**Robot vacuum cleaner with charging dock**

**Who needs it**
- A household-appliance brand sells through electronics chains. The chains review their range every year and drop products that come back.
- Its customers have hard floors, low rugs and pets.

**What it must do**
- Clean alone, find its dock and recharge there.
- Run 1.8 hours on a charge; recharge within 4 hours.
- Travel at 0.25 m/s or more.
- Draw at least 600 Pa with the inlet blocked.
- Hold 0.25 litres of dust, up to 0.1 kg.
- Cross sills and rug edges of 10 mm.
- Stop at stairs, and notice furniture at a push of 4 N or less.

**Limits**
- Pass under furniture with 85 mm of clearance.
- Body no more than 330 mm across; soft parts may reach past it.
- No more than 2.5 kg with dock and mains adapter.

**Use and service**
- The owner empties it and cleans its filters without tools and without turning it over.
- A shop can change the battery with a screwdriver.
- Hair mustn't stop it within a cleaning run.
- People will pick it up by any edge.
- Any metal on the dock that can be touched carries no working supply while the robot is away.

**Fits**
- 230 V sockets that take an EN 50075 plug: two 4 mm pins, 19 mm apart.

**Making it**
- 50,000 a year.
- We mould and assemble small appliances. We make no motors, cells or mains adapters.
- Final assembly is by hand, with powered screwdrivers.

## Design

**What 85 mm and 1.8 hours leave me**

Height and energy settle most of this machine. I aim for 75 mm, so that a sagging sofa doesn't trap it. A scanning turret would add about 20 mm and bring it to 95, over the limit. So the robot finds its way by touch and infrared: a bumper, five sensors behind a dark window in it, and three that look down.

Four 18650 cells in series give 14.4 V × 2.4 Ah = 34.6 Wh. Over 1.8 hours that allows 19 W. Three cells would last 25.9 / 19 = 1.4 hours. The fan takes 12 W, which leaves 7 W for wheels, brushes and electronics. A driven roller in the mouth would lift rug dirt better, but even 5 W more cuts the run to 34.6 / 24 = 1.4 hours, and a roller winds up pet hair. I choose a plain mouth with two side brushes. It cleans carpet less well; whether that will do for low rugs is open until pick-up is measured and the brand has answered.

**A round body that turns in its own outline**

The two drive wheels stand on the body's diameter, 230 mm apart, so the robot can turn on the spot beside a table leg. A castor runs 110 mm ahead of the axle. The battery lies between them, 68 mm ahead, so that the castor carries weight.

The dust bin takes the middle and the fan the rear. Air goes up from the mouth, through the bin and its filters, into the fan, past the fan's motor and out through slots at the rear of the underside. A drawer in the rear wall would put the fan ahead of the bin, and the air would have to pass the fan and turn back. A bin that lifts out under a lid keeps the path short, and the robot stays on its wheels. Different corner radii, 13 and 6 mm, let the bin in one way only.

The brushes turn at x = -87, y = ±90 with a reach of 77 mm. Each sweeps from 13 to 167 mm off the centre line, well inside the mouth's half-width of 40. Their hubs are TPU cones that ride onto edges.

**Wheels beside a wide bin**

Between the bin's well and the wheel's inner face there are about 38 mm. A motor with its encoder is 36.8 mm long, so one in line with the wheel leaves no room for gears. I put the motor 51.3 mm ahead, parallel to the axle, and let the gear case be the suspension arm, swinging about the motor's axis.

Three stages of 45 to 12 teeth give 52.7 to 1. The motor's 4,500 rpm becomes 85 rpm, and a 65 mm wheel then runs at 0.29 m/s. The motor's 2.5 mN m, at 90% per stage, gives about 0.095 N m at the wheel.

A 10 mm edge asks more. If the wheels carry all 2.0 kg, each bears 9.8 N on a lever of √(32.5² − 22.5²) = 23.5 mm, which is 0.23 N m against a peak of 0.25. A jammed motor is held to 0.4 A, which I estimate at 0.35 N m, to spare the teeth. The same 9.8 N bends the 5 mm steel axle outside its outer bush to about 10 MPa.

The mouth's plate is 6.5 mm off the floor, so a 10 mm edge under it can lift the body by 3.5 mm. Rigid wheels would then hang. The arms drop 51.3 × sin 25° = 21.7 mm, and a tension spring still presses each wheel down: at full drop its lever is 26 mm and the wheel's 46.5, so 3.8 N × 26 / 46.5 = 2.1 N. A dropped arm also trips a switch that tells the controller the robot has been lifted.

**A bumper that feels, and can be lifted by**

The bumper covers the front half and moves 4 mm; its switches trip halfway. Two springs of 0.4 mm wire press with 1.2 N each at the end of the stroke, and the switches add 0.4 N each: 3.2 N before friction. The lower strip stands 4 mm off the nose all round, so slanting blows find room too, and the strip takes the stop instead of the guide pegs. Skids at the bumper's ends run under two legs of the top shell, which carry the robot when someone lifts it by the bumper's ends; at the front, the strip's guide tabs do.

The lower edge is 14 mm up, and a ramp under the nose rises to 14.2. An edge therefore either meets the ramp or is felt. One of 14 mm would need 0.26 N m, more than the 0.25 that I rate a wheel's drive for, so the highest edges that slip under the bumper may overload the drives. The strip must come down to about 12 mm, or the drives be rated for more.

The front drop sensor sits 131.5 mm ahead and the castor's roller touches 102 mm ahead. At 0.29 m/s that leaves 0.10 s to stop.

**Suction**

A 60 mm impeller on a brushless motor at 13,000 rpm has a tip speed of 41 m/s. Air density times its square is about 2,000 Pa, and with 0.4 of that I expect 800 Pa blocked. A 50 mm impeller would give 560, too little. Rubber washers carry the scroll. Soft foam closes both ports of the bin, squeezed from 3 to about 2.1 mm.

**How it is made**

At 50,000 a year, moulds pay for every plastic piece. The body is ABS with a 3 mm floor, other walls of about 2 mm, and mostly 0.6° of draft. Chassis and top shell are straight pulls; on other pieces, slides form what lies across the draw, such as ports, barbs and cross holes. Gears are moulded: acetal compound gears, with nylon output gears to run on them. The motors' pinions are brass, turned and hobbed. The brush gear cases are acetal, because the spindle runs directly in them. Contacts are stamped strip; seals, felt and flap are die-cut.

Motors, cells, switches, latch, HEPA filter and adapter are bought.

**The dock**

The castor climbs into a channel and settles in a shallow dish. Two sprung bronze contacts meet pads 26 mm wide; with strips of 7 mm that forgives 9.5 mm to either side. Three coded infrared beams guide the robot in: left, right and a narrow middle one. The board switches 19 V to the contacts only while it finds the robot on them. The 19 V, 1 A adapter has an EN 50075 plug.

**Wires, assembly and service**

The main board lies above the battery with its sockets round the edge. The display board gathers the obstacle sensors, so one 15-way lead joins the top shell to the rest. It has a loop, so that a worker can hold the shell clear while plugging in. The wheel motors' leads cross to the arms near the pivots.

Brush drives, castor, mouth, wheel arms, fan and main board go onto the chassis. The finished top follows, held by six screws from below, then the bumper and its strip. Battery, hatch and brushes go in from underneath. The battery is behind two screws, each brush on one.

**Check against the brief**

- Height: met, 75 mm under 85.
- Width: met, 300 mm under 330; the brushes reach about 50 mm past the body.
- Mass: met, 2.12 kg with dock and adapter, under 2.5.
- Run: to be tested. A new pack lasts 1.8 hours at an average of 19 W, which leaves no reserve for thick rugs or an ageing pack. Cells of 2.6 Ah would add 8%.
- Recharge: to be tested; 2.4 Ah / 0.8 A is 3.0 hours, about 3.3 with the taper.
- Cleaning alone and finding the dock: to be tested with the control software, which isn't in the model.
- Speed: met, 0.29 m/s against 0.25.
- Suction: to be tested, about 800 Pa expected.
- Dust: to be tested. There are about 0.28 litres ahead of the mesh, but the inlet lies partway up the wall, and dust may block its flap before all of that is full. If so, the inlet must go higher.
- 10 mm edges: to be tested. The peak torque is only about a tenth above the need, and a standing start needs a friction of about 1. Rubber on a smooth sill may not give that, so the robot must take a run-up or get tyres with more grip.
- Push of 4 N: 3.2 N head-on by calculation; friction and slanting blows are to be tested.
- Stairs: to be tested. Dark carpet returns little light, and may look like a drop; the sensors' threshold must tell them apart.
- Emptying and filters: met, from above and without tools.
- Battery: met, two screws.
- Hair: to be tested. There is no driven roller to wind it up, but only a felt washer guards each brush spindle, and nothing keeps hair off the castor's pin. Whichever winds up needs a better guard.
- Lifting by an edge: to be tested at the bumper's end skids and guide tabs.
- Dock contacts: to be tested on the switching circuit.
- Mains plug: met by the bought adapter, with two 4 mm pins 19 mm apart.
- 50,000 a year by hand assembly: the moulds suit it; assembly time isn't costed.

Two more weak spots stay open. The wheels' gear cases have no seals, only close joints; they need a felt ring at the axle. And a hard push on the opened lid tips the robot, so its hinge must be made to let go first.

design.py (build123d, millimetres) builds the pieces and their assembly, and ends with product, the parts list, where each made piece names the folder of its shop programs. Its other words: bodies: what moves as one, the first standing still; joins: how the copies of a body hold; joints: a tree, each at 0 in the pose drawn; stops: copies that meet at the end of a range; couples: gears, screws, belts and cables; followers: pushed along until they touch; rolls: how it runs on the floor; springs: their two ends; cables: drawn only; order: each copy with the way it comes from, and how far; show: about six seconds of the product at work; along: threaded on before the wire is fixed; limbs: a latch, tab or flap that bends as part of its piece; yearly: how many are made in a year; spec: the ratings, loads, sizes and flows of such a product; drives: what moves each axis; tools: tool points with their payload. Part 1 of 4:

FILE: design.py
"""Round robot vacuum cleaner with its charging dock. It drives toward -x; its left side is -y."""
import functools
import math

from build123d import *


# ---- Moulding
WALL = 2
THIN = 1.8
DRAFT = 0.6
SIDES = (-1, 1)  # left, right
CUT = Mode.SUBTRACT
SMALL_PILOT, SMALL_HOLE, SMALL_BOSS = 1.75, 2.4, 4.4  # for 2.2 thread-forming screws
LARGE_PILOT, LARGE_HOLE, LARGE_BOSS = 2.3, 3.1, 5.8  # for 2.9 thread-forming screws
TINY_PILOT, TINY_BOSS = 1.3, 4  # for 1.7 thread-forming screws
SEAT_D, SEAT_DEPTH, CUP_D = 5.9, 2.5, 9  # sink the heads of the 2.9 screws in the underside
PIN_D, PIN_TIGHT, PIN_FREE = 2, 1.97, 2.2  # DIN 5402 and DIN 1472 pins
WHEEL_PIN_L, BRUSH_PIN_L = 17.8, 11.8  # the gears' pins have end play in their blind seats
BACKLASH = 0.06  # off each tooth

# ---- Body
FLOOR_Z, FLOOR_TOP, SEAM_Z = 9.5, 12.5, 22
DECK_Z, DECK_TOP, PLATE_TOP, TRIM_TOP = 68, 70, 72, 72.5
BODY_R, REAR_WALL, REAR_X = 146.5, 2.3, 4
BEVEL_R = 134  # where the underside starts to rise
NOSE_R, NOSE_X, NOSE_TOP, SKIRT_Z = 140, 1.5, 40, 52  # the walls behind the bumper
CHIN_R, CHIN_Z = (137, 143), (14.2, 15)  # ramp under the nose: it lifts the robot onto edges that pass under the bumper
RIB_T, RIB_TOP, RIB_XS, RIB_YS, WELL_WALL = 1.4, 20.5, (58, 82, 108), (44, 72, 106), 2.4
PLATE_R, PLATE_GROOVE = 137, 1.8
CASE_POSTS = [(-125, 36), (50, 120), (118, 62)]  # right half
CASE_JOINT_Z = 40
COVER_W, COVER_TOP = 54, 36  # exhaust cover in the rear wall
VENTS, VENT_PITCH, VENT_W, VENT_X, VENT_HALF = 9, 5, 3.2, (127, 141), 24
JACK_ANGLE, JACK_W, JACK_H, JACK_L = 55, 9, 11, 14  # socket in the right wall
ROCKER_AT, ROCKER_CUT, ROCKER_WELL, ROCKER_Z = (70, 92), (13.5, 8.5), (21, 16), 14  # sunk clear of sills
LEAD_CLIPS = [(-84, 80, 135), (-114, 52, 90)]  # under the deck: place and heading, right half

# ---- Lid, ring and panel
LID_R, LID_FRONT, LID_EDGE, LID_CROWN, CROWN_T = 98.5, -77, 72.6, 74.6, 2.8
RING_R, RING_X, RING_FRONT, RING_BAR = 107.5, 6.5, -79.6, 1.4
RING_STUDS = [(107, 25), (104.5, 65), (103.3, 100)]  # radius and angle, right half
PANEL_FRONT, PANEL_HALF = -106.5, 63
PANEL_STUDS = [(-103, 57), (-95, 57)]
RING_FEET, RING_FOOT = (-37, 0, 37), (1.6, 6, 1.2)  # hold the ring's bar under the panel frame: reach, width, depth
STUD_D, STUD_HEAD, STUD_HEAD_H = 2, 3.4, 0.8
LENS_X, LENS_HALF = (-108.5, -91.1), 51.5
KEYS, KEY_PITCH, KEY_X, KEY_L, KEY_FOOT, KEY_TRAVEL, KEY_PLAY = 4, 20.5, -86.4, 8.8, 66.7, 0.25, 0.25
KEY_YS = [(k - (KEYS - 1) / 2) * KEY_PITCH for k in range(KEYS)]
HINGE_X, HINGE_Z, NECK_Y, NECK_R, LID_OPEN = -84, 66.8, (45.5, 56.5), (8.6, 13.1), 90  # swan necks under the panel
NECK_DROP, NECK_PLAY, CHEEK_T, LID_PIN_L = (6.4, 10.9), 0.2, 2.8, 16  # a neck's pin lies in the slots of two cheeks
STOP_AHEAD, STOP_BELOW = (3, 6.8), (4.2, 8.4)  # of the pin: a stub on each side of a neck meets the cheek from below
CHEEK_YS = [(NECK_Y[0] - NECK_PLAY - CHEEK_T, NECK_Y[0] - NECK_PLAY), (NECK_Y[1] + NECK_PLAY, NECK_Y[1] + NECK_PLAY + CHEEK_T)]
LATCH_X, LATCH_SIZE, LATCH_RIM, LATCH_POP, LATCH_PUSH, LID_PUSH = 84, (7, 9), 0.6, 3, 1.5, 0.5  # the lid's push in degrees

# ---- Bumper
BUMPER_R, BUMPER_X, BUMPER_END, BUMPER_WALL = 150, -1, -3, 3
BUMPER_Z, BUMPER_TOP, FLANGE_R, BUMPER_TRAVEL = 19, 75, 139, 4
WINDOW_Z, WINDOW_END, WINDOW_T, WINDOW_CORNER = (31, 58), -26, 1.7, 4
RUBBER_Z, RUBBER_T = (24, 30), 1.3
STRIP_Z, STRIP_SCREW_R, STRIP_ANGLES = 14, 145.3, (14, 62)
MULLIONS, SKID_REACH = (41, 113), (0.5, 2.5)  # each carries a skid, which reaches that far past the front wall
TAB_Y, TAB_W, TAB_T, PEG_X, PEG_D = 52, 12, 3, -122.5, 5  # guides under the chassis
HEEL_X, HEEL_Y, HEEL_Z = -12, 131.5, 32  # skids at the bumper's ends keep it from cocking
HEEL_ROOT, HEEL_NOTCH = -70, -56  # where such a skid leaves the bumper's wall, and where the front wall drops to let it pass
KEEPER_X, KEEPER_Z = (-30, -10), HEEL_Z + 3  # legs of the top shell's skirt hold the bumper's ends down by these skids
BUFFER_Y, BUFFER_Z = (18, 41), (62, 69.5)  # ribs that land on the top shell's skirt at the end of the stroke
RETURN_Y, RETURN_Z, RETURN_X, RETURN_L, RETURN_D, RETURN_WIRE = 23, 29, -143.5, 18, 6, 0.4
BUMP_SWITCH = (-107.5, 70, 29)  # middle of its base, underside
SWITCH_T, SWITCH_HOLES = 5.8, [(1.5, -3.25), (1.5, 3.25)]  # 13 x 6 microswitch: a screw in the first hole, a peg in the second
LEVER_PIVOT, LEVER_L, LEVER_W, LEVER_T = (6.8, -5.4), 24, 3.2, 0.3
LEVER_FREE, LEVER_PRESSED, LEVER_STOP = 12.5, 0, -0.5  # degrees from the case; it switches at 5, halfway through the bumper's stroke
BUMP_REACH, DROP_REACH = 22.5, 20  # where the levers are pressed, from their hinges

# ---- Drive wheels; sizes along an arm's z run outward from the motor's face
WHEEL_D, WHEEL_W, TRACK, RIM_D, LUGS, STRETCH = 65, 17, 230, 57, 24, 0.3
BEADS, BEAD, ARCH_R = 12, (1.2, 8, 3), 35.3  # a toothed bead round the rim keys the tyre: height, length, width
AXLE_Z = WHEEL_D / 2
WHEEL_GEARS = (0.6, 12, 45, 0.3)  # module, pinion, wheel, profile shift
WHEEL_STEP = WHEEL_GEARS[0] * (WHEEL_GEARS[1] + WHEEL_GEARS[2]) / 2
ARM_L = 3 * WHEEL_STEP
ARM_Y, ARM_R, ARM_SPLIT, ARM_W, ARM_DROP = 82, 16.5, 13, 19.4, 25
ARM_SCREWS = [(-10, 0), (ARM_L + 14, 13), (ARM_L + 14, -13)]
WHEEL_FACES, WHEEL_GEAR_Z, WHEEL_OUTPUT_Z = (4, 5.5), (2.6, 7.3), (12, 16.6)
WHEEL_PINION_Z, WHEEL_PIN_Z = (1.8, 7), 0.7
SLEEVE_D, TRUNNION_D, LUG_REACH, LUG_W, LUG_T = 29, 8, 29.5, 7, 3
AXLE_D, AXLE_Z0, AXLE_L, AXLE_FLAT, FLAT_L, AXLE_THREAD = 4.96, 1, 34, 1.9, 12, 5.5
KNURL_D, KNURL_Z, AXLE_CHAMFER = 5, [z - AXLE_Z0 for z in WHEEL_OUTPUT_Z], 0.3
BUSH, BUSH_Z = (5, 9, 5), (1.5, 16.9)  # bore, outside, length
TYRE_Z = TRACK / 2 - WHEEL_W / 2 - ARM_Y
WELL_ROOMS = [(-68.6, 19.5, 81.8, 101.6), (-39, ARCH_R + 0.1, 103.5, 125), (-39, 19.5, 100, 106)]
WELL_WALLS = [(-70.6, 21.5, 78.8, 104.6), (-41, ARCH_R + 2.1, 101.5, 127)]
HOOD_SCREWS = [(-74, 99), (25, 92), (-14, 75.2)]
ROOF_Z, ROOF_TOP = 49.6, 51.4
SPRING_Y, SPRING_L, SPRING_D, SPRING_WIRE, SPRING_POST_X = ARM_Y + ARM_SPLIT + LUG_T / 2, 60.3, 6.5, 0.7, 16
SPRING_X, SPRING_Z = LUG_W / 2 + 0.2 - ARM_L, AXLE_Z + LUG_REACH
SPRING_POST_TOP = SPRING_Z + 1
MOTOR_SCREWS, MOTOR_BOSS, MOTOR_SHAFT, MOTOR_KNURL = [(0, -8.5), (0, 8.5)], 6, 2, 2.05

# ---- Side brushes
BRUSH_AT, BRUSH_R, BRUSH_TURN, BRUSH_LEAD = (-87, 90), 77, 80, 3
BRUSH_ROOT_Z, BRUSH_DROOP, ARM_END, ARM_SECTION, TUFT_ROOT = 7.6, 5.25, 38, (4.6, 3.2), 30
BRUSH_HUB_Z, BRUSH_HUB_R, BRUSH_RIM_Z, HEX_AF, HEX_Z = (6, 10), (4.5, 10), 4.2, 5, 7.2  # the hub is a cone that rides onto edges
BRUSH_WELL_D, BRUSH_WELL_Z = 21.4, 11  # its rim runs in a recess of the chassis
BRUSH_GEARS = (0.5, 11, 36, 0.35)
BRUSH_STEP = BRUSH_GEARS[0] * (BRUSH_GEARS[1] + BRUSH_GEARS[2]) / 2
BRUSH_L = 3 * BRUSH_STEP
BRUSH_FACES, BRUSH_GEAR_Z, BRUSH_OUTPUT_Z = (2.5, 3.6), (23.7, 20.4), (14.2, 17.4)
BRUSH_PINION_Z, BRUSH_PIN_Z = (20.8, 24.4), (13.3, FLOOR_TOP)
CASE_R, CASE_FLOOR, CASE_TOP, BRUSH_MOTOR_Z, SPINDLE_D = 11.5, 14, 24.6, 26.4, 6
BRUSH_EARS, FELT = [(15.5, -14.5), (15.5, 14.5)], (SPINDLE_D + 0.1, 14, 1)

# ---- Castor, battery, mouth, pads and sensors
CASTOR_X, TRAIL, ROLLER_D, ROLLER_W = -110, 8, 16, 12
CASTOR_WELL_R, DISH_R, CASTOR_ROOF, SOCKET_TOP, END_PLAY = 17.2, 16.3, 24, 42, 0.5
THRUST_WASHER = (4.2, 8, 0.5)
STEM_D, STEM_Z, STEM_L, STEM_CHAMFER = 4, 18.6, 26, 0.3
STEM_GROOVE = (3.2, SOCKET_TOP + END_PLAY - STEM_Z, 0.65)  # for DIN 6799 3.2
BAY_X, BAY_HALF, BAY_TOP, PACK = -68, (19, 35.3), 49.3, (37, 69, 36.4)
PACK_Y, TERMINAL_X, TERMINAL_W, TERMINAL_Z = 0.7, BAY_X + 8, 10, (43.3, 52.8)  # the sprung terminals push the pack to the far wall
PACK_KEY, PACK_PAD, BLADE_PITCH = (-8, 3, 2.3), (2.2, 7, 0.2), 3  # a groove beside the pads lets the pack in one way only: place, width, depth
HATCH_T, HATCH_SCREW, CUSHION = 2, (-58, 42), (30, 60, 3, 2)  # length, width, corner, thickness
MOUTH_X, MOUTH_HALF, MOUTH_Z, MOUTH_TOP, MOUTH_SCREW = (-44.8, -27.4), 42, 6.5, 50, (-37, 50)
SCRAPER_X, SCRAPER_L = -23, 80
PAD_X, PAD_PITCH, PAD_SIZE, PAD_T, PAD_TAB, PAD_FOLD = -104, 78, (18, 26), 0.4, 6, 3
CLIFF_R, CLIFF_ANGLES, CLIFF_Z, CLIFF_BOARD, CLIFF_HOLES = 131.5, (-63, 0, 63), 26, (9, 33), 14
CLIFF_PADS, CLIFF_TILT, LEAD_PITCH = 9.3, 20, 2.54  # a drop sensor's LED and receiver lean together, so that their axes cross on the floor
CLIFF_ROOM, CLIFF_WINDOW = (0.9, 11.3), 6.5  # each has a room of its own, and a window beside the wall that parts them
EYE_R, EYE_ANGLES, EYE_Z, EYE_BOARD, EYE_HOLE, EYE_PLUG = 129.5, (-66, -33, 0, 33, 66), 50.6, (16, 28), (-5, 11), -4
EYE_PAIR, HOOD_X, HOOD_BORE, HOOD_T, HOOD_FOOT = (0.3, 7.5), (-1.2, 12.5), 4.6, 1.1, 1.5  # a hood keeps the window's glare from the receiver
BOARD_T = 1.6
MAIN_AT, MAIN_BOARD, MAIN_HOLES = (-71.5, 0, 53), (55, 128), [(-23, 22), (1.5, 42)]
BUZZER_AT = (-51.5, 6)  # on the main board, under sound holes that the lid covers
SOCKETS = {  # on the main board: the way that each faces, and its place along that edge
    "drop 1": (180, -45), "left bumper": (180, -33), "display": (180, -9.2), "drop 2": (180, 4.4), "pads": (180, 13), "right bumper": (180, 33), "drop 3": (180, 45),
    "left wheel": (0, -43), "fan": (0, -25), "rocker": (0, 20), "socket": (0, 30), "right wheel": (0, 43),
    "left brush": (-90, -23.5), "left wheel switch": (-90, 7), "battery": (-90, 18), "right brush": (90, -23.5), "right wheel switch": (90, 7)}
PIN_SPANS = {"battery": 5, "rocker": 2.5, "pads": 4, "socket": 4, "left brush": 2, "right brush": 2, "fan": -2}  # JST XH and PH: how much nearer to pin 1 the coloured core lies than its return
DISPLAY_SOCKETS = {  # under the display board, which gathers the top shell's leads into one
    "obstacle 1": (-90, -8), "obstacle 2": (180, -30), "main board": (180, -12), "obstacle 3": (180, 6), "obstacle 4": (180, 30), "obstacle 5": (90, -8)}
DISPLAY_AT, DISPLAY_BOARD, DISPLAY_HOLES, DISPLAY_PROPS = (-96.3, 0, 63.6), (29.4, 84), [(-1, 23)], [(-109, 30)]
DIGITS_X, DIGITS = -100, (11, 32, 4.2)

# ---- Bin and fan
BIN_X, BIN_HALF, BIN_TOP, BIN_DRAFT, BIN_LIFT = (-26, 50), 66, 61, 1, 60
BIN_CORNERS = (13, 6)  # front and rear: the bin fits its well one way only
PORT, SEAL, SEAL_T, SEAL_GAP = (50, 12, 3), (56, 18, 6), 3, 2.1  # width, height, corner
INLET_Z, OUTLET_Z = 39.5, 46.8
FLAP, FLAP_T, FLAP_Z, FLAP_ROOT, FLAP_OPEN = (56, 27, 2), 0.5, 44, 8.5, 60  # glued above its root; the air lifts it off the inlet
CLIP_W, CLIP_T, CATCH_Z, BARB = 16, 1.5, 47, 0.8
MESH_X, MESH_T, HEPA_X, HEPA_T = 26, 3, 33.2, 10
FILTER_SEAL_T, FILTER_SEAL = 4, ((2, 2), (-1, -0.8))  # the seal's window and edge, inside the filter's outline across and in height
FILTER_Z, FILTER_HALF = (FLOOR_TOP + WALL, BIN_TOP - 0.1), 63
HANDLE_X, HANDLE_Z, HANDLE_Y, HANDLE_L, HANDLE_W = 12, 66, 54.8, 35, 5
FAN_X, FAN_MOTOR_Z, FAN_SHAFT_L, SCROLL_TOP, FAN_EARS = 99, 25.5, 9, 39, [(-18, -44), (24, -39), (0, 41)]
SCROLL = [(150, 32.5), (120, 33.3), (90, 34.3), (45, 35.6), (0, 37), (-45, 38.5), (-90, 40), (-110, 40.7), (-130, 41.5)]  # angle, radius
OUTLET_X, OUTLET_HALF, GUARD_PITCH = -42, 22, 10  # the scroll blows down at its front, and all the air passes the motor on its way to the vents
SPIGOT_D, MOUNT_Z, FAN_MOUNT = 4.6, SCROLL_TOP - WALL - 1, (4.7, 8, 1.25)  # rubber under and over each ear
SPIGOT_TOP = SCROLL_TOP + THIN + 1  # the spigots let the screws squeeze each to 1
IMPELLER_D, EYE_D, BLADES, DISC_Z, SHROUD_Z, IMPELLER_T = 60, 30, 9, 29.4, 37, 1.2

# ---- Dock, about the middle of its front edge
DOCK_AT, DOCK_TURN = (-211, 1, 0), -2
DOCK_Z, RAMP_Z, RAMP_L, DOCK_TOP, TOWER_TOP, TOWER_DRAFT = 0.8, 3.5, 62, 9, 76, 1.5
BASE_SIDE, BASE_BACK = [(0, 71), (-62, 72), (-106, 85)], -123
TOWER_FRONT, TOWER_SIDE, TOWER_BACK = -79, [(-66, 63), (-101, 79)], -117.5
TOWER_CORNERS, TOWER_BLEND, CAP_H, CAP_STEP = (7, 12), 2.5, 2.6, 0.4
CHANNEL_W, CHANNEL_X, CHANNEL_Z, DISH_DEPTH = 42, -39, 2.4, 0.4
MOUND_X, MOUND_W, MOUND_TOP = (-54, -12.5), 12, 8.4  # round each contact
PANE_HALF, PANE_TOP, PANE_FLANGE, PANE_T = 53, 71, 2.4, 3.4
DOCK_POST, DOCK_WELL_D, DOCK_JOINT_Z, DOCK_FEET, FOOT = (-95, 49), 8.4, 62, [(-17, 56), (-103, 38)], (8, 1.5)
DOCK_BOARD_AT, DOCK_BOARD, DOCK_HOLES, BAFFLE_H = (-101, 0, 40), (22, 60), [(-2, 25)], 8
BEACON_X, BEACON_Y, BEACON_TOE, BAFFLE_X, BEACON_SLIT = 0.5, 7, 15, (-1.5, 17), 1.6  # on the board
DOCK_PLUGS = {"supply": (-5, 15), "contacts": (-5, -14), "lamp": (-7, 9)}  # on the board
DOCK_SPANS = {"supply": (2, 0), "contacts": (4, 0), "lamp": (0, 1)}  # JST PH and SH: from the ground pin to the live one
LAMP_AT, LAMP_Z = (-90, 28), 71.8
CONTACT_W, CONTACT_T, CONTACT_Z, CONTACT_TOP, CONTACT_SCREW = 7, 0.8, (3, 5.8), 12.6, -85
CONTACT_X = (-94, -42, -34, -26, -20.5, -16)  # tail, foot of the hump, its crest, its far foot, tip
CONTACT_PLAY = (1, 0.6)  # in its slot and pocket, lengthwise and sideways
ADAPTER_AT, ADAPTER = (-291, 131, 194), (39, 24, 70)


# ---- Places
def polar(radius, angle, x=0):
    return x + radius * math.cos(math.radians(angle)), radius * math.sin(math.radians(angle))


def pairs(places):
    """Places of the right half, each with its twin on the left."""
    return [(x, side * y) for x, y in places for side in SIDES]


def spot(frame, x=0, y=0, z=0):
    return [round(v, 3) for v in (frame * Pos(x, y, z)).position]


def slope(height, draft=DRAFT):
    return abs(height) * math.tan(math.radians(draft))


def lever_face(reach, angle):
    """How far a microswitch's lever stands from the switch's base."""
    return LEVER_PIVOT[0] + slope(reach, angle) + LEVER_T / 2


def dropped_lug(z):
    """x of the rear face of an arm's lug at that height, with the wheel hanging."""
    return LUG_W / 2 / math.cos(math.radians(ARM_DROP)) + slope(z - AXLE_Z, ARM_DROP) - ARM_L


DROP_SWITCH = (dropped_lug(ROOF_TOP + (SWITCH_T + LEVER_W) / 2) + lever_face(DROP_REACH, LEVER_PRESSED), SPRING_Y + LUG_T / 2 - DROP_REACH - LEVER_PIVOT[1], ROOF_TOP)
LEVER_REST = math.degrees(math.atan((slope(BUMP_REACH, LEVER_PRESSED) + BUMPER_TRAVEL) / BUMP_REACH))  # a bumper switch's lever lies on its pusher
UPSIDE_DOWN, ALONG_X = Rot(180, 0, 0), Rot(0, 90, 0)
ARMS = [Location((-ARM_L, side * ARM_Y, AXLE_Z), (-90 * side, 0, 0)) for side in SIDES]
BRUSH_DRIVES = [Location((BRUSH_AT[0], side * BRUSH_AT[1], 0), -90 * side) for side in SIDES]
CLIFFS = [Rot(0, 0, 180 - angle) * Pos(CLIFF_R, 0, 0) for angle in CLIFF_ANGLES]
EYES = [Rot(0, 0, 180 - angle) * Pos(EYE_R, 0, 0) for angle in EYE_ANGLES]
BUMP_SWITCHES = [Pos(BUMP_SWITCH[0], side * BUMP_SWITCH[1], BUMP_SWITCH[2] + SWITCH_T / 2) * Rot(90 - 90 * side, 0, 0) * Rot(0, 0, 180) for side in SIDES]
DROP_SWITCHES = [Pos(DROP_SWITCH[0], side * DROP_SWITCH[1], DROP_SWITCH[2] + SWITCH_T / 2) * Rot(90 + 90 * side, 0, 0) * Rot(0, 0, 180) for side in SIDES]
BUMP_SCREWS, BUMP_PEGS, DROP_SCREWS, DROP_PEGS = ([spot(switch, *hole)[:2] for switch in switches] for switches in (BUMP_SWITCHES, DROP_SWITCHES) for hole in SWITCH_HOLES)
ROBOT_JACK = Rot(0, 0, JACK_ANGLE) * Pos(BODY_R, 0, SEAM_Z + JACK_H / 2)
DOCK = Location(DOCK_AT, DOCK_TURN)
TOWER_FLANK = math.degrees(math.atan2(TOWER_SIDE[0][0] - TOWER_SIDE[1][0], TOWER_SIDE[1][1] - TOWER_SIDE[0][1]))
DOCK_JACK = Location((*[(a + b) / 2 for a, b in zip(*TOWER_SIDE)], DOCK_TOP + JACK_H / 2), TOWER_FLANK)
MAIN_POSTS = [(MAIN_AT[0] + x, y) for x, y in pairs(MAIN_HOLES)]
MAIN_WEBS = [Location((MAIN_AT[0] + x, y, 0), turn) for (x, y), turn in zip(MAIN_HOLES, (0, -90))]  # x runs from a post to the battery's bay
DISPLAY_POSTS = [(DISPLAY_AT[0] + x, y) for x, y in pairs(DISPLAY_HOLES)]
DOCK_BOARD_POSTS = [(DOCK_BOARD_AT[0] + x, y) for x, y in pairs(DOCK_HOLES)]
STRIP_SCREWS = pairs([polar(STRIP_SCREW_R, 180 - angle, BUMPER_X) for angle in STRIP_ANGLES])
BRUSH_SCREWS = [spot(drive, *ear)[:2] for drive in BRUSH_DRIVES for ear in BRUSH_EARS]
FAN_POSTS = [(FAN_X + x, y) for x, y in FAN_EARS]
RING_PEGS = pairs([polar(*stud) for stud in RING_STUDS])
INLET_X = MOUTH_X[1] - slope(INLET_Z - FLOOR_Z)
DUCT_X = BIN_X[1] - slope(BIN_TOP - OUTLET_Z, BIN_DRAFT) + SEAL_GAP


# ---- Features; each works on the part that is being built
def drafted(sketch, z0, z1, draft=DRAFT, mode=Mode.ADD, at=(Location(),), twin=False):
    """Extrudes a sketch from z0 to z1, narrowing on its way. twin: once more on the other side of y = 0."""
    way = Vector(0, 0, abs(z1 - z0))
    faces = [face if face.normal_at().Z > 0 else -face for face in sketch.faces()]
    solids = [Solid.extrude_taper(face, way, draft) if draft else Solid.extrude(face, way) for face in faces]
    solids = [(solid if z1 > z0 else solid.mirror(Plane.XY)).moved(place * Pos(0, 0, z0)) for solid in solids for place in at]
    add(solids + [solid.mirror(Plane.XZ) for solid in solids if twin], mode=mode)


def block(x0, x1, y0, y1, z0, z1, r=0, draft=DRAFT, **how):
    """A pad or pocket that has these sizes at z1 and widens toward z0."""
    grow = slope(z1 - z0, draft)
    with BuildSketch() as outline:
        with Locations(((x0 + x1) / 2, (y0 + y1) / 2)):
            Rectangle(abs(x1 - x0) + 2 * grow, abs(y1 - y0) + 2 * grow)
        if r:
            fillet(outline.vertices(), r + grow)
    drafted(outline.sketch, z0, z1, draft, **how)


def posts(places, d, z0, z1, draft=DRAFT, mode=Mode.ADD):
    """Round bosses or cored holes, d across at z1 and wider toward z0."""
    foot = (Align.CENTER, Align.CENTER, Align.MIN)
    with Locations(*[Location((x, y, z0), (180 * (z1 < z0), 0, 0)) for x, y in places]):
        if draft:
            Cone(d / 2 + slope(z1 - z0, draft), d / 2, abs(z1 - z0), align=foot, mode=mode)
        else:
            Cylinder(d / 2, abs(z1 - z0), align=foot, mode=mode)


def holes(places, d, z0, z1):
    posts(places, d, z0, z1, 0, CUT)


def cored(places, d, z0, z1, mode=CUT):
    """Deep moulded holes that open at z0; d holds 3 mm in."""
    posts(places, d - 2 * slope(abs(z1 - z0) - 3), z0, z1, mode=mode)


def seats(places, d, z0, z1):
    """Press seats that open at z0: a tapered lead-in, then 3 mm without draft."""
    land = z1 + math.copysign(3, z0 - z1)
    posts(places, d, z0, land, 4, CUT)
    holes(places, d, land, z1)


def pegs(places, z):
    """Keep a microswitch from turning about its screw."""
    posts(places, 1.92, z, z + 2.5, 0)
    posts(places, 1.5, z + 2.5, z + 3.5, 10)


def sunk_seats(places, z):
    """Cups for screws that go in from below through a face at z."""
    posts(places, CUP_D, z + 1, z + SEAT_DEPTH + WALL)
    posts(places, SEAT_D, z, z + SEAT_DEPTH, mode=CUT)
    holes(places, LARGE_HOLE, z, z + SEAT_DEPTH + WALL)


def lead_ins(places, d, z, size=0.3):
    """Chamfers the mouths of holes that open on the level z, whichever way they face."""
    with Locations(*[Location((x, y, z), (turn, 0, 0)) for x, y in places for turn in (0, 180)]):
        Cone(d / 2 + size, d / 2, size, align=(Align.CENTER, Align.CENTER, Align.MIN), mode=CUT)


def rods(x, z, d, y0, y1, mode=Mode.ADD, twin=True):
    """A cylinder along y."""
    with Locations(*[Location((x, side * (y0 + y1) / 2, z), (90, 0, 0)) for side in (SIDES if twin else (1,))]):
        Cylinder(d / 2, abs(y1 - y0), mode=mode)


def turned(points, x=0, mode=Mode.ADD, between=None, fillets=(), draft=0):
    """Revolves (radius, z) points about the upright through x. between: only what lies between these two x, whose cuts open upward by draft."""
    with BuildPart() as body:
        with BuildSketch(Plane.XZ) as section:
            Polygon(*points, align=None)
            for corner, radius in fillets:
                fillet(section.vertices().sort_by_distance((*points[corner], 0))[0], radius)
        revolve(axis=Axis.Z)
        if between:
            lean = slope(SEAM_Z, draft)
            block(between[0] - x + lean, between[1] - x - lean, -200, 200, 100, 0, draft=draft, mode=Mode.INTERSECT)
    add(body.part.moved(Pos(x, 0, 0)), mode=mode)


def band(r0, r1, z0, z1, x=0, **how):
    turned([(r0, z0), (r1, z0), (r1, z1), (r0, z1)], x, **how)


def across(points, y0, y1, mode=Mode.ADD, twin=False, fillets=()):
    """Extrudes (x, z) points from y0 to y1."""
    with BuildSketch() as section:
        Polygon(*points, align=None)
        for corner, radius in fillets:
            fillet(section.vertices().sort_by_distance((*points[corner], 0))[0], radius)
    spans = [(y0, y1), (-y1, -y0)] if twin else [(y0, y1)]
    add([Solid.extrude(section.face().moved(Location((0, a, 0), (90, 0, 0))), (0, b - a, 0)) for a, b in spans], mode=mode)


def studs(places, staked):
    """Studs through the deck, with their heads as staked or, as moulded, with the same volume in length."""
    if staked:
        posts(places, STUD_D, DECK_TOP, DECK_Z)
        posts(places, STUD_HEAD, DECK_Z, DECK_Z - STUD_HEAD_H, 0)
    else:
        spare = STUD_HEAD_H * (STUD_HEAD / STUD_D) ** 2
        posts(places, STUD_D - 2 * slope(spare), DECK_TOP, DECK_Z - spare)


@functools.cache
def teeth(module, count, shift):
    """Outline of a 20 degree involute gear, a tooth on +x; each flank is an arc through three of its points."""
    pressure = math.radians(20)
    pitch = module * count / 2
    base, tip, root = pitch * math.cos(pressure), pitch + module * (1 + shift), pitch - module * (1.25 - shift)
    start = max(base, root)

    def point(radius, tooth, flank):
        roll = math.acos(min(base / radius, 1))
        half = (module * (math.pi / 2 + 2 * shift * math.tan(pressure)) - BACKLASH) / (2 * pitch) + math.tan(pressure) - pressure - math.tan(roll) + roll
        return polar(radius, 360 * tooth / count + flank * math.degrees(half))

    edges = []
    for k in range(count):
        for flank in SIDES:
            edges.append(Edge.make_three_point_arc(*[point(r, k, flank) for r in (start, (start + tip) / 2, tip)]))
            if start > root:
                edges.append(Edge.make_line(point(root, k, flank), point(start, k, flank)))
        edges += [Edge.make_line(point(tip, k, -1), point(tip, k, 1)), Edge.make_line(point(root, k, 1), point(root, k + 1, -1))]
    return Face(Wire.combine(edges)[0])


def small_teeth(gears):
    return teeth(gears[0], gears[1], gears[3])


def large_teeth(gears):
    return teeth(gears[0], gears[2], -gears[3])


ORIGIN = [(0, 0)]


# ---- Body
def chassis_skin(inset=0, mode=Mode.ADD):
    """The tray: a rear half with a sloping underside, and a smaller front half with a ramp, behind the bumper."""
    floor = FLOOR_Z + inset * (FLOOR_TOP - FLOOR_Z) / WALL
    rear = [(0, floor), (BEVEL_R - inset / 2, floor), (BODY_R - 2 * inset - 0.1, SEAM_Z - 1.5), (BODY_R - 2 * inset, SEAM_Z), (0, SEAM_Z)]
    chin = [(CHIN_R[0], floor), (CHIN_R[1], CHIN_Z[0]), (CHIN_R[1], CHIN_Z[1]), (NOSE_R + 0.02, CHIN_Z[1]), (NOSE_R - 0.05, SEAM_Z)]
    nose = [(0, floor), *([(NOSE_R - inset - 0.1, floor), (NOSE_R - inset, SEAM_Z)] if inset else chin), (0, SEAM_Z)]
    with BuildPart() as tray:
        turned(rear, between=(REAR_X + inset, 200), draft=DRAFT)
        turned(nose, NOSE_X, between=(-200, REAR_X + 0.5 - inset), fillets=[] if inset else [(1, 4)], draft=DRAFT)
        if inset:
            block(-10, 10, -132, 132, SEAM_Z, floor)
    add(tray.part, mode=mode)


def rocker_well(grow, z0, z1, mode=Mode.ADD):
    x, y = (size / 2 + grow for size in ROCKER_WELL)
    block(-x, x, -y, y, z0, z1, 2 + grow, mode=mode, at=[Pos(*ROCKER_AT)])


def chassis_pockets(mode, grow=0):
    """All that is hollowed from below."""
    block(BAY_X - BAY_HALF[0] - grow, BAY_X + BAY_HALF[0] + grow, -BAY_HALF[1] - grow, BAY_HALF[1] + grow, FLOOR_Z, BAY_TOP + grow, 0.8, mode=mode)
    posts([(CASTOR_X, 0)], 2 * (CASTOR_WELL_R + grow), FLOOR_Z, CASTOR_ROOF + grow, mode=mode)
    posts(pairs(CASE_POSTS), 6.2 + 2 * grow, FLOOR_Z, CASE_JOINT_Z - WALL + grow, mode=mode)
    block(-1.4 - grow / 2, 3 + grow / 2, -1.4 - grow / 2, 1.4 + grow / 2, FLOOR_Z, MAIN_AT[2] - 12, 0.8, mode=mode, at=MAIN_WEBS, twin=True)
    block(-145, PEG_X + 8 + grow, TAB_Y - TAB_W / 2 - 1 - grow, TAB_Y + TAB_W / 2 + 1 + grow, FLOOR_Z, BUMPER_Z + 0.3 + grow, mode=mode, twin=True)
    drafted(hatch_outline(0.2), FLOOR_Z, FLOOR_Z + HATCH_T, 0, mode)
    posts(pairs([BRUSH_AT]), BRUSH_WELL_D, FLOOR_Z, BRUSH_WELL_Z, 0, mode)
    rocker_well(grow, FLOOR_Z, ROCKER_Z + grow, mode)
    for screw, face in ((HATCH_SCREW, FLOOR_Z), (MOUTH_SCREW, MOUTH_Z)):
        posts(pairs([screw]), CUP_D + 0.3 + grow, FLOOR_Z, face + SEAT_DEPTH + WALL, mode=mode)


def terminal_notch(mode):
    """The battery's terminal block slides down into the bay's end wall."""
    half = TERMINAL_W / 2 + 0.1
    block(TERMINAL_X - half, TERMINAL_X + half, -BAY_HALF[1] - 3, 2.2 - BAY_HALF[1], BAY_TOP + 2, TERMINAL_Z[0], mode=mode)
    block(TERMINAL_X - half - 1.3, TERMINAL_X + half + 1.3, 0.05 - BAY_HALF[1], 2.5 - BAY_HALF[1], BAY_TOP + 2, BAY_TOP - 1, mode=mode)


def hatch_outline(gap=0):
    with BuildSketch() as outline:
        with Locations((BAY_X, 0)):
            RectangleRounded(2 * (BAY_HALF[0] + 1.6 + gap), 2 * (BAY_HALF[1] + 1.6 + gap), 3)
        with Locations((HATCH_SCREW[0], 0)):
            SlotCenterToCenter(2 * HATCH_SCREW[1], CUP_D + 0.6 + 2 * gap, 90)
    return outline.sketch


def pivot_seats(mode, twin):
    """Half bearings for an arm's motor sleeve and its trunnion."""
    rods(-ARM_L, AXLE_Z, SLEEVE_D + 0.4, ARM_Y - 4.5, ARM_Y + 1, mode, twin)
    rods(-ARM_L, AXLE_Z, TRUNNION_D + 0.4, ARM_Y + ARM_W - 1, ARM_Y + ARM_W + 4.5, mode, twin)


def exhaust_way(grow):
    """Plan of the channel under the scroll, from its outlet past the motor to the vents."""
    front, tongue = FAN_X + OUTLET_X, polar(SCROLL[0][1], SCROLL[0][0], FAN_X)
    with BuildSketch() as outline:
        Polygon((front, -OUTLET_HALF), (front + 6, -VENT_HALF), (BUMPER_R, -VENT_HALF), (BUMPER_R, VENT_HALF), (tongue[0] + 7, VENT_HALF), tongue, (front, OUTLET_HALF), align=None)
        fillet(outline.vertices(), 2.5)
        if grow:
            offset(amount=grow)
    return outline.sketch


def jack_cradle(jack, floor):
    """Holds a DC socket in its place until the wall above comes down between its flanges."""
    seat, half, frame = jack.position.Z - JACK_H / 2, JACK_W / 2 + 0.05, [Pos(0, 0, -jack.position.Z) * jack]
    with BuildPart() as cradle:
        block(-JACK_L - 1.6, -REAR_WALL - 2, -half - 1.5, half + 1.5, floor, seat + 3.5, at=frame)
        block(-JACK_L - 0.05, 0, -half, half, seat + 3.5, seat, draft=2, mode=CUT, at=frame)
        if floor < seat:
            block(1.5 - JACK_L, 0, 0.2 - half, half - 0.2, seat, floor, mode=CUT, at=frame)
    return cradle.part


def chassis_walls():
    with BuildPart() as nose:  # behind the bumper, open at its springs and switches; its ends rise to close the gap behind the bumper
        top = SKIRT_Z + 1
        turned([(NOSE_R - WALL, SEAM_Z), (NOSE_R - 0.05, SEAM_Z), (NOSE_R - 0.35, top), (NOSE_R - WALL + 0.3, top)], NOSE_X)
        for *gap, z in ((REAR_X, 200, -200, 200, SEAM_Z), (-200, BUMPER_END - 2, -200, 200, NOSE_TOP), (-200, 0, -29, 29, SEAM_Z), (-200, 0, 49, 86, SEAM_Z),
                        (HEEL_NOTCH, BUMPER_END - 2, 120, 200, HEEL_Z), (HEEL_NOTCH, HEEL_X - 6, 120, 200, HEEL_Z - 1)):
            block(*gap, top, z, mode=CUT, twin=gap[2] > 0)
    with BuildPart() as lip:  # locates the top shell; broken at the exhaust cover and the socket
        band(BODY_R - 2 * WALL, BODY_R - REAR_WALL - 0.2, SEAM_Z, SEAM_Z + 2, between=(REAR_X + WALL + 1, 138))
        block(-8, 2, -8, 8, SEAM_Z, SEAM_Z + 3, draft=0, mode=CUT, at=[Rot(0, 0, JACK_ANGLE) * Pos(BODY_R, 0)])
    with BuildPart() as kerb:  # round the bin's well
        drafted(bin_outline(WELL_WALL + 1.9), FLOOR_TOP, RIB_TOP)
        drafted(bin_outline(WELL_WALL + 0.3), RIB_TOP, FLOOR_TOP, mode=CUT)
        block(-40, 0, -MOUTH_HALF - 1, MOUTH_HALF + 1, RIB_TOP, FLOOR_TOP, mode=CUT)
        block(0, 60, -SEAL[0] / 2, SEAL[0] / 2, RIB_TOP, FLOOR_TOP, mode=CUT)
    with BuildPart() as guides:  # for the bumper's tabs
        block(-140, PEG_X + 10, TAB_Y - TAB_W / 2 - 3, TAB_Y + TAB_W / 2 + 3, FLOOR_TOP, SEAM_Z - 0.5, twin=True)
        band(0, NOSE_R - 1, FLOOR_TOP, SEAM_Z, NOSE_X, mode=Mode.INTERSECT)
    with BuildPart() as ribs:
        block(-RIB_T / 2, RIB_T / 2, -150, 150, FLOOR_TOP, RIB_TOP, at=[Pos(x, 0) for x in RIB_XS])
        for y in RIB_YS:
            block(RIB_XS[0], 150, y - RIB_T / 2, y + RIB_T / 2, FLOOR_TOP, RIB_TOP, twin=True)
        drafted(exhaust_way(THIN), FLOOR_TOP, FAN_MOTOR_Z - 0.2)
        drafted(exhaust_way(0), FAN_MOTOR_Z, FLOOR_TOP, mode=CUT)
        block(FAN_X - 16, FAN_X - 11.5, -VENT_HALF - 3, 1 - VENT_HALF, FAN_MOTOR_Z, RIB_TOP + 1, mode=CUT)  # for the motor's lead
        block(-JACK_L - 4, 0, -9, 9, SEAM_Z, FLOOR_TOP, mode=CUT, at=[Rot(0, 0, JACK_ANGLE) * Pos(BODY_R, 0)])
        add(jack_cradle(ROBOT_JACK, FLOOR_TOP))
        turned([(0, FLOOR_TOP), (BEVEL_R + 0.5, FLOOR_TOP), (BODY_R - 2.5, RIB_TOP), (BODY_R - 3.8, SEAM_Z), (BODY_R - 3.9, COVER_TOP), (0, COVER_TOP)], mode=Mode.INTERSECT)
    return [wall.part for wall in (nose, lip, kerb, guides, ribs)]


def make_chassis():
    cliff_screws, cliff_pegs = ([spot(cliff, 0, end * CLIFF_HOLES)[:2] for cliff in CLIFFS] for end in SIDES)
    seat = RETURN_X + RETURN_L
    with BuildPart() as wells:
        block(BAY_X - BAY_HALF[0] - WALL, BAY_X + BAY_HALF[0] + WALL, -BAY_HALF[1] - WALL, BAY_HALF[1] + WALL, FLOOR_TOP, BAY_TOP + THIN, 2.8)
        posts([(CASTOR_X, 0)], 2 * (CASTOR_WELL_R + THIN), FLOOR_TOP, CASTOR_ROOF + WALL)
        posts([(CASTOR_X, 0)], STEM_D + 4.2, CASTOR_ROOF + WALL, SOCKET_TOP)
        for walls in WELL_WALLS:
            block(*walls, FLOOR_TOP, AXLE_Z, twin=True)
        block(-LARGE_BOSS / 2, 5.8, -LARGE_BOSS / 2, LARGE_BOSS / 2, FLOOR_TOP, AXLE_Z, 2, twin=True, at=[Location((x, y, 0), turn) for (x, y), turn in zip(HOOD_SCREWS, (0, 180, 90))])
    with BuildPart() as sensor_seats:
        block(seat - 4, seat + 1.6, RETURN_Y - 4.8, RETURN_Y + 4.8, FLOOR_TOP, RETURN_Z + 4, twin=True)
        block(seat - 5, seat, RETURN_Y - 3.3, RETURN_Y + 3.3, RETURN_Z + 4, FLOOR_TOP, mode=CUT, twin=True)
        posts(BUMP_SCREWS + BUMP_PEGS, TINY_BOSS, FLOOR_TOP, BUMP_SWITCH[2])
        pegs(BUMP_PEGS, BUMP_SWITCH[2])
        block(BUMP_SWITCH[0] + 0.05, BUMP_SWITCH[0] + 1.4, BUMP_SWITCH[1] - 6, BUMP_SWITCH[1] + 6, FLOOR_TOP, BUMP_SWITCH[2] + 1.8, twin=True)  # backs the switch
        block(-3.7, 3.7, -CLIFF_ROOM[1] - 1.4, CLIFF_ROOM[1] + 1.4, FLOOR_TOP, CLIFF_Z, at=CLIFFS)
        posts(cliff_screws, SMALL_BOSS, FLOOR_TOP, CLIFF_Z)
        posts(cliff_pegs, 3.4, FLOOR_TOP, CLIFF_Z)
        posts(cliff_pegs, 2.2, CLIFF_Z, CLIFF_Z + 2.5, 0)
    with BuildPart() as bosses:
        posts(pairs(CASE_POSTS), 9.4, FLOOR_TOP, CASE_JOINT_Z)
        posts(MAIN_POSTS, LARGE_BOSS, FLOOR_TOP, MAIN_AT[2])
        block(0, 6, -2.7, 2.7, FLOOR_TOP, BAY_TOP + 1, at=MAIN_WEBS, twin=True)
        posts(FAN_POSTS, 6.6, FLOOR_TOP, MOUNT_Z)
        posts(FAN_POSTS, SPIGOT_D - 0.1, MOUNT_Z, SPIGOT_TOP)
        rocker_well(THIN, FLOOR_TOP, ROCKER_Z + 1.5)
        posts(BRUSH_SCREWS, SMALL_BOSS, FLOOR_TOP, CASE_TOP - WALL)
        posts(pairs([HATCH_SCREW]), CUP_D + 2 * WALL, FLOOR_TOP, FLOOR_Z + SEAT_DEPTH + 2 * WALL)
        posts(pairs([HATCH_SCREW, MOUTH_SCREW]), LARGE_BOSS, FLOOR_TOP, SEAM_Z - 0.2)
    with BuildPart() as pockets:
        chassis_pockets(Mode.ADD)
        terminal_notch(Mode.ADD)
        block(PEG_X - PEG_D / 2, PEG_X + PEG_D / 2 + BUMPER_TRAVEL + 0.8, TAB_Y - PEG_D / 2 - 0.3, TAB_Y + PEG_D / 2 + 0.3, BUMPER_Z, SEAM_Z, PEG_D / 2 - 0.1, 0, twin=True)
        block(BAY_X + PACK_KEY[0] - 0.8, BAY_X + PACK_KEY[0] + 0.8, -BAY_HALF[1] - 1, PACK_Y - PACK[1] / 2 + PACK_KEY[2] - 0.7, BAY_TOP, FLOOR_TOP, mode=CUT)
    with BuildPart() as wheel_rooms:
        for room in WELL_ROOMS:
            block(*room, AXLE_Z, FLOOR_Z, twin=True)
        pivot_seats(Mode.ADD, True)
    with BuildPart() as openings:
        block(MOUTH_X[0] - 0.2, MOUTH_X[1] + 0.2, -MOUTH_HALF - 0.2, MOUTH_HALF + 0.2, FLOOR_TOP, FLOOR_Z, draft=0)
        posts(pairs([BRUSH_AT]), SPINDLE_D + 4.2, FLOOR_Z, FLOOR_TOP, 0)
        block(-ROCKER_CUT[0] / 2, ROCKER_CUT[0] / 2, -ROCKER_CUT[1] / 2, ROCKER_CUT[1] / 2, ROCKER_Z, ROCKER_Z + 1.5, draft=0, at=[Pos(*ROCKER_AT)])
        block(-0.6, 0.6, -PAD_TAB / 2 - 0.1, PAD_TAB / 2 + 0.1, FLOOR_Z, FLOOR_TOP, draft=0, twin=True, at=[Pos(PAD_X + end * (PAD_SIZE[0] / 2 + 0.2), PAD_PITCH / 2) for end in SIDES])
        rooms = [cliff * Rot(0, 0, turn) for cliff in CLIFFS for turn in (0, 180)]  # of a drop sensor's light, and of its echo
        block(-2.2, 2.2, *CLIFF_ROOM, CLIFF_Z, FLOOR_Z + 1.5, at=rooms)
        block(-2.2, 2.2, CLIFF_ROOM[0], CLIFF_WINDOW, FLOOR_Z + 1.5, FLOOR_Z, draft=0, at=rooms)
        block(*VENT_X, -VENT_W / 2, VENT_W / 2, SEAM_Z, FLOOR_Z, 1, at=[Pos(0, (k - VENTS // 2) * VENT_PITCH) for k in range(VENTS)])
    with BuildPart() as bores:
        posts(pairs(CASE_POSTS), LARGE_HOLE, CASE_JOINT_Z - WALL, CASE_JOINT_Z, 0)
        posts(FAN_POSTS, LARGE_HOLE, SPIGOT_TOP, MOUNT_Z)
        posts([(CASTOR_X, 0)], STEM_D + 0.25, CASTOR_ROOF, SOCKET_TOP, 0)
        posts([(CASTOR_X, 0)], STEM_D + 0.25, CASTOR_ROOF, CASTOR_ROOF + 0.4, 40)
        for places, d, mouth, end in (
                (MAIN_POSTS, LARGE_PILOT, MAIN_AT[2], MAIN_AT[2] - 10),
                (pairs(HOOD_SCREWS), LARGE_PILOT, AXLE_Z, FLOOR_TOP + 1), (FAN_POSTS, LARGE_PILOT, MOUNT_Z, FLOOR_TOP + 1),
                (pairs([HATCH_SCREW, MOUTH_SCREW]), LARGE_PILOT, SEAM_Z - 0.2, FLOOR_Z), (BRUSH_SCREWS, SMALL_PILOT, CASE_TOP - WALL, FLOOR_TOP + 1),
                (cliff_screws, SMALL_PILOT, CLIFF_Z, FLOOR_TOP + 1), (BUMP_SCREWS, TINY_PILOT, BUMP_SWITCH[2], BUMP_SWITCH[2] - 6)):
            cored(places, d, mouth, end, Mode.ADD)
    with BuildPart() as chassis:
        chassis_skin()
        chassis_skin(WALL, CUT)
        add([*chassis_walls(), wells.part, sensor_seats.part, bosses.part])
        add([pockets.part, wheel_rooms.part, openings.part, bores.part], mode=CUT)
    return chassis.part


def shell_wall(inset, top=DECK_Z):
    """(radius, z) of the rear wall, that far inside its outer face, from the seam up."""
    return [(BODY_R - inset, SEAM_Z), (BODY_R - inset - slope(top - SEAM_Z, 0.8), top)]


def exhaust_outline(gap):
    with BuildSketch(Plane.YZ.offset(135)) as outline:
        Polygon((-COVER_W / 2 - gap, SEAM_Z), (COVER_W / 2 + gap, SEAM_Z), (COVER_W / 2 + gap - 0.3, COVER_TOP + gap), (-COVER_W / 2 - gap + 0.3, COVER_TOP + gap), align=None)
        fillet(outline.vertices().group_by(Axis.Y)[-1], 3)
    return outline.sketch


def jack_notch(jack, mode, reach=4):
    seat, frame = jack.position.Z - JACK_H / 2, [Pos(0, 0, -jack.position.Z) * jack]
    for top, draft in ((JACK_H + 0.1, DRAFT), (1.2, 30)):
        block(-REAR_WALL - 0.9, reach, -JACK_W / 2 - 0.1, JACK_W / 2 + 0.1, seat, seat + top, draft=draft, mode=mode, at=frame)


def bin_outline(grow):
    with BuildSketch() as outline:
        with Locations((sum(BIN_X) / 2, 0)):
            Rectangle(BIN_X[1] - BIN_X[0] + 2 * grow, 2 * (BIN_HALF + grow))
        for end, radius in zip((0, -1), BIN_CORNERS):
            fillet(outline.vertices().group_by(Axis.X)[end], radius + grow)
    return outline.sketch


def bin_well(grow, z0, z1, mode):
    """The well round the bin, with the bin's draft, from z0 down."""
    drafted(bin_outline(grow + slope(z0 - BIN_TOP, BIN_DRAFT)), z0, z1, BIN_DRAFT, mode)


def lid_outline(gap, front):
    with BuildSketch() as outline:
        Circle(LID_R + gap)
        with Locations((front, 0)):
            Rectangle(50, 200, align=(Align.MAX, Align.CENTER), mode=CUT)
    return outline.sketch


def shell_hollows(mode):
    """All that is hollowed from above."""
    bin_well(0.6, DECK_TOP, FLOOR_TOP, mode)
    posts(pairs(CASE_POSTS), 3.2, DECK_TOP, CASE_JOINT_Z + 12, mode=mode)
    r, floor = PIN_FREE / 2, HINGE_Z - PIN_D / 2 - 0.05
    slot = [(-r - 0.5, DECK_TOP), (-r, DECK_TOP - 1), (-r, floor), (r, floor), (r, DECK_TOP - 1), (r + 0.5, DECK_TOP)]  # a lid's pin drops into it
    across([(HINGE_X + x, z) for x, z in slot], CHEEK_YS[0][0] - 0.1, CHEEK_YS[1][1] + 0.1, mode, True, [(2, r - 0.05), (3, r - 0.05)])
    reach, wide, deep = RING_FOOT
    block(RING_FRONT - reach - 0.2, RING_FRONT + RING_BAR + 1, -wide / 2 - 0.2, wide / 2 + 0.2, DECK_TOP, DECK_TOP - deep - 0.1, draft=0, mode=mode, at=[Pos(0, y) for y in RING_FEET])

def make_top_shell():
    eye_screws, eye_pegs = ([spot(eye, EYE_HOLE[0], end * EYE_HOLE[1])[:2] for eye in EYES] for end in SIDES)
    recess = DECK_TOP - WALL
    with BuildPart() as shell:
        turned([*shell_wall(0, PLATE_TOP - 0.8), (PLATE_R + PLATE_GROOVE, PLATE_TOP), (PLATE_R + PLATE_GROOVE, DECK_TOP), (PLATE_R - 2, DECK_TOP), (PLATE_R - 2, DECK_Z),
                *shell_wall(REAR_WALL)[::-1]], fillets=[(1, 3.5), (2, 0.6), (6, 1.5)])
        across([(-160, SEAM_Z), (REAR_X + 0.5, SEAM_Z), (REAR_X, PLATE_TOP), (-160, PLATE_TOP)], -160, 160, CUT)
        posts(ORIGIN, 2 * PLATE_R, DECK_Z, DECK_TOP, 0)
        inner, outer, lean = PLATE_R - WALL + 0.2, PLATE_R - 0.2, slope(SKIRT_Z - KEEPER_Z)
        turned([(PLATE_R - WALL, DECK_Z), (PLATE_R, DECK_Z), (outer, SKIRT_Z), (inner, SKIRT_Z)])
        turned([(inner, SKIRT_Z), (outer, SKIRT_Z), (outer - lean, KEEPER_Z), (inner + lean, KEEPER_Z)], between=KEEPER_X, draft=DRAFT)
        # recess for the lid, the hinges' cheeks, and the bin's well
        drafted(lid_outline(WALL, RING_FRONT), DECK_Z, recess - WALL, 0)
        bin_well(0.6 + WELL_WALL, DECK_Z, FLOOR_TOP + 0.5, Mode.ADD)
        drafted(lid_outline(0.6, RING_FRONT + RING_BAR), DECK_TOP, recess, 0, CUT)
        for cheek in CHEEK_YS:
            block(HINGE_X - STOP_AHEAD[0] + 0.2, HINGE_X + NECK_R[1] + 9, *cheek, DECK_Z, HINGE_Z - STOP_AHEAD[0], twin=True)
        block(HINGE_X - STOP_AHEAD[0], HINGE_X + NECK_R[1] + 0.5, CHEEK_YS[0][1], CHEEK_YS[1][0], recess - WALL, DECK_TOP, draft=0, mode=CUT, twin=True)
        block(HINGE_X - STOP_AHEAD[1] - 0.3, HINGE_X - STOP_AHEAD[0] + 0.2, CHEEK_YS[0][0], CHEEK_YS[1][1], DECK_Z, DECK_TOP, draft=0, mode=CUT, twin=True)  # way in for the stubs
        # bosses
        posts(pairs(CASE_POSTS), 6.4, DECK_Z, CASE_JOINT_Z)
        posts(eye_screws, SMALL_BOSS, DECK_Z, EYE_Z)
        posts(eye_pegs, 3.4, DECK_Z, EYE_Z)
        posts(eye_pegs, 2.2, EYE_Z, EYE_Z - BOARD_T - HOOD_FOOT - 0.5, 0)
        posts(DISPLAY_POSTS, SMALL_BOSS, DECK_Z, DISPLAY_AT[2] + BOARD_T)
        posts(pairs(DISPLAY_PROPS), 3, DECK_Z, DISPLAY_AT[2] + BOARD_T)  # keep the board from rocking under the keys
        clips = [Location((x, y, 0), heading) for x, y, heading in LEAD_CLIPS]  # forks in which the obstacle sensors' leads are pressed
        block(-0.7, 0.7, -2.6, 2.6, DECK_Z, DECK_Z - 8, at=clips, twin=True)
        block(-2, 2, -0.9, 0.9, DECK_Z - 8, DECK_Z - 2, mode=CUT, at=clips, twin=True)
        shell_hollows(CUT)
        # notches for the mouth, the fan's duct, the exhaust cover and the socket
        block(BIN_X[0] - 4, BIN_X[0] + 2, -MOUTH_HALF - 0.6, MOUTH_HALF + 0.6, FLOOR_TOP, MOUTH_TOP + 0.5, mode=CUT)
        block(BIN_X[1] - 2, BIN_X[1] + 4, -SEAL[0] / 2 - 0.5, SEAL[0] / 2 + 0.5, FLOOR_TOP, OUTLET_Z + SEAL[1] / 2 + 0.5, mode=CUT)
        extrude(exhaust_outline(0.3), 15, mode=CUT)
        jack_notch(ROBOT_JACK, CUT)
        # openings in the deck
        block(KEY_X - KEY_L / 2 - 0.2, KEY_X + KEY_L / 2 + 0.2, -KEYS * KEY_PITCH / 2 - 0.1, KEYS * KEY_PITCH / 2 + 0.1, DECK_Z, DECK_TOP, draft=0, mode=CUT)
        block(DIGITS_X - DIGITS[0] / 2 - 0.5, DIGITS_X + DIGITS[0] / 2 + 0.5, -DIGITS[1] / 2 - 0.5, DIGITS[1] / 2 + 0.5, DECK_Z, DECK_TOP, draft=0, mode=CUT)
        block(LATCH_X - LATCH_SIZE[0] / 2 - 0.1, LATCH_X + LATCH_SIZE[0] / 2 + 0.1, -LATCH_SIZE[1] / 2 - 0.1, LATCH_SIZE[1] / 2 + 0.1, recess - WALL, recess, draft=0, mode=CUT)
        block(-12.5, 12.5, WELL_WALLS[1][2], WELL_WALLS[1][3] + 0.3, DECK_Z, DECK_TOP, 1, 0, mode=CUT, twin=True)  # for the crowns of the wheel arches
        holes([BUZZER_AT, *[(BUZZER_AT[0] + x, BUZZER_AT[1] + y) for x, y in (polar(3.5, 60 * k) for k in range(6))]], 2, recess - WALL, recess)
        holes(RING_PEGS + pairs(PANEL_STUDS), STUD_D + 0.15, DECK_Z, DECK_TOP)
        cored(pairs(CASE_POSTS), LARGE_PILOT, CASE_JOINT_Z, CASE_JOINT_Z + 10)
        cored(eye_screws, SMALL_PILOT, EYE_Z, EYE_Z + 14)
        cored(DISPLAY_POSTS, SMALL_PILOT, DISPLAY_AT[2] + BOARD_T, DECK_TOP)
    return shell.part


def ring_outline(gap=0):
    with BuildSketch() as outline:
        with Locations((RING_X, 0)):
            Circle(RING_R + gap)
        with Locations((RING_FRONT - gap, 0)):
            Rectangle(50, 200, align=(Align.MAX, Align.CENTER), mode=CUT)
    return outline.sketch


def make_top_plate():
    with BuildPart() as plate:
        turned([(0, DECK_TOP), (PLATE_R, DECK_TOP), (PLATE_R, PLATE_TOP), (0, PLATE_TOP)], fillets=[(2, 0.6)])
        drafted(ring_outline(0.15), DECK_TOP, PLATE_TOP, 0, CUT)
        block(PANEL_FRONT - 0.2, RING_FRONT + 1, -PANEL_HALF - 0.2, PANEL_HALF + 0.2, DECK_TOP, PLATE_TOP, 1, 0, mode=CUT)
        block(LENS_X[0] - 0.15, PANEL_FRONT, -LENS_HALF - 0.15, LENS_HALF + 0.15, DECK_TOP, PLATE_TOP, draft=0, mode=CUT)
    return plate.part


def make_ring(staked=True):
    with BuildPart() as ring:
        drafted(ring_outline(), DECK_TOP, TRIM_TOP, 0)
        drafted(lid_outline(0.6, RING_FRONT + RING_BAR), DECK_TOP, TRIM_TOP, 0, CUT)
        chamfer(ring.faces().sort_by(Axis.Z)[-1].edges(), 0.3)
        reach, wide, deep = RING_FOOT
        block(RING_FRONT - reach, RING_FRONT + RING_BAR, -wide / 2, wide / 2, DECK_TOP, DECK_TOP - deep, draft=0, at=[Pos(0, y) for y in RING_FEET])
        studs(RING_PEGS, staked)
    return ring.part


def make_panel_frame(staked=True):
    with BuildPart() as frame:
        block(PANEL_FRONT, RING_FRONT - 0.2, -PANEL_HALF, PANEL_HALF, DECK_TOP, TRIM_TOP, 1.5, 0)
        block(PANEL_FRONT, LENS_X[1] + 0.1, -LENS_HALF - 0.1, LENS_HALF + 0.1, DECK_TOP, TRIM_TOP, draft=0, mode=CUT)
        block(PANEL_FRONT, KEY_X + KEY_L / 2 + 0.2, -KEYS * KEY_PITCH / 2 - 0.1, KEYS * KEY_PITCH / 2 + 0.1, DECK_TOP, TRIM_TOP, draft=0, mode=CUT)
        chamfer(frame.faces().sort_by(Axis.Z)[-1].edges(), 0.3)
        for y0, y1 in CHEEK_YS:  # ribs that keep the lid's pins in their slots
            block(HINGE_X - 0.9, HINGE_X + 0.9, y0 + 0.2, y1 - 0.2, DECK_TOP, HINGE_Z + PIN_D / 2 + 0.15, draft=0, twin=True)
        studs(pairs(PANEL_STUDS), staked)
    return frame.part


def make_lens():
    with BuildPart() as lens:
        block(*LENS_X, -LENS_HALF, LENS_HALF, DECK_TOP, PLATE_TOP, 0.5, 0)
    return lens.part


def make_key():
    half = KEY_PITCH / 2 - 0.15
    with BuildPart() as key:
        block(-KEY_L / 2 + 0.05, KEY_L / 2 - 0.05, -half + 0.05, half - 0.05, DECK_Z - KEY_PLAY, TRIM_TOP, 0.5)
        chamfer(key.faces().sort_by(Axis.Z)[-1].edges(), 0.3)
        block(-KEY_L / 2 - 0.9, KEY_L / 2 + 0.9, -half, half, KEY_FOOT, DECK_Z - KEY_PLAY, draft=0)
        block(-KEY_L / 2 + 1.3, KEY_L / 2 - 1.3, -half + 1.3, half - 1.3, KEY_FOOT, TRIM_TOP - 1.5, mode=CUT)
        posts(ORIGIN, 2, TRIM_TOP - 1.5, KEY_FOOT)
    return key.part
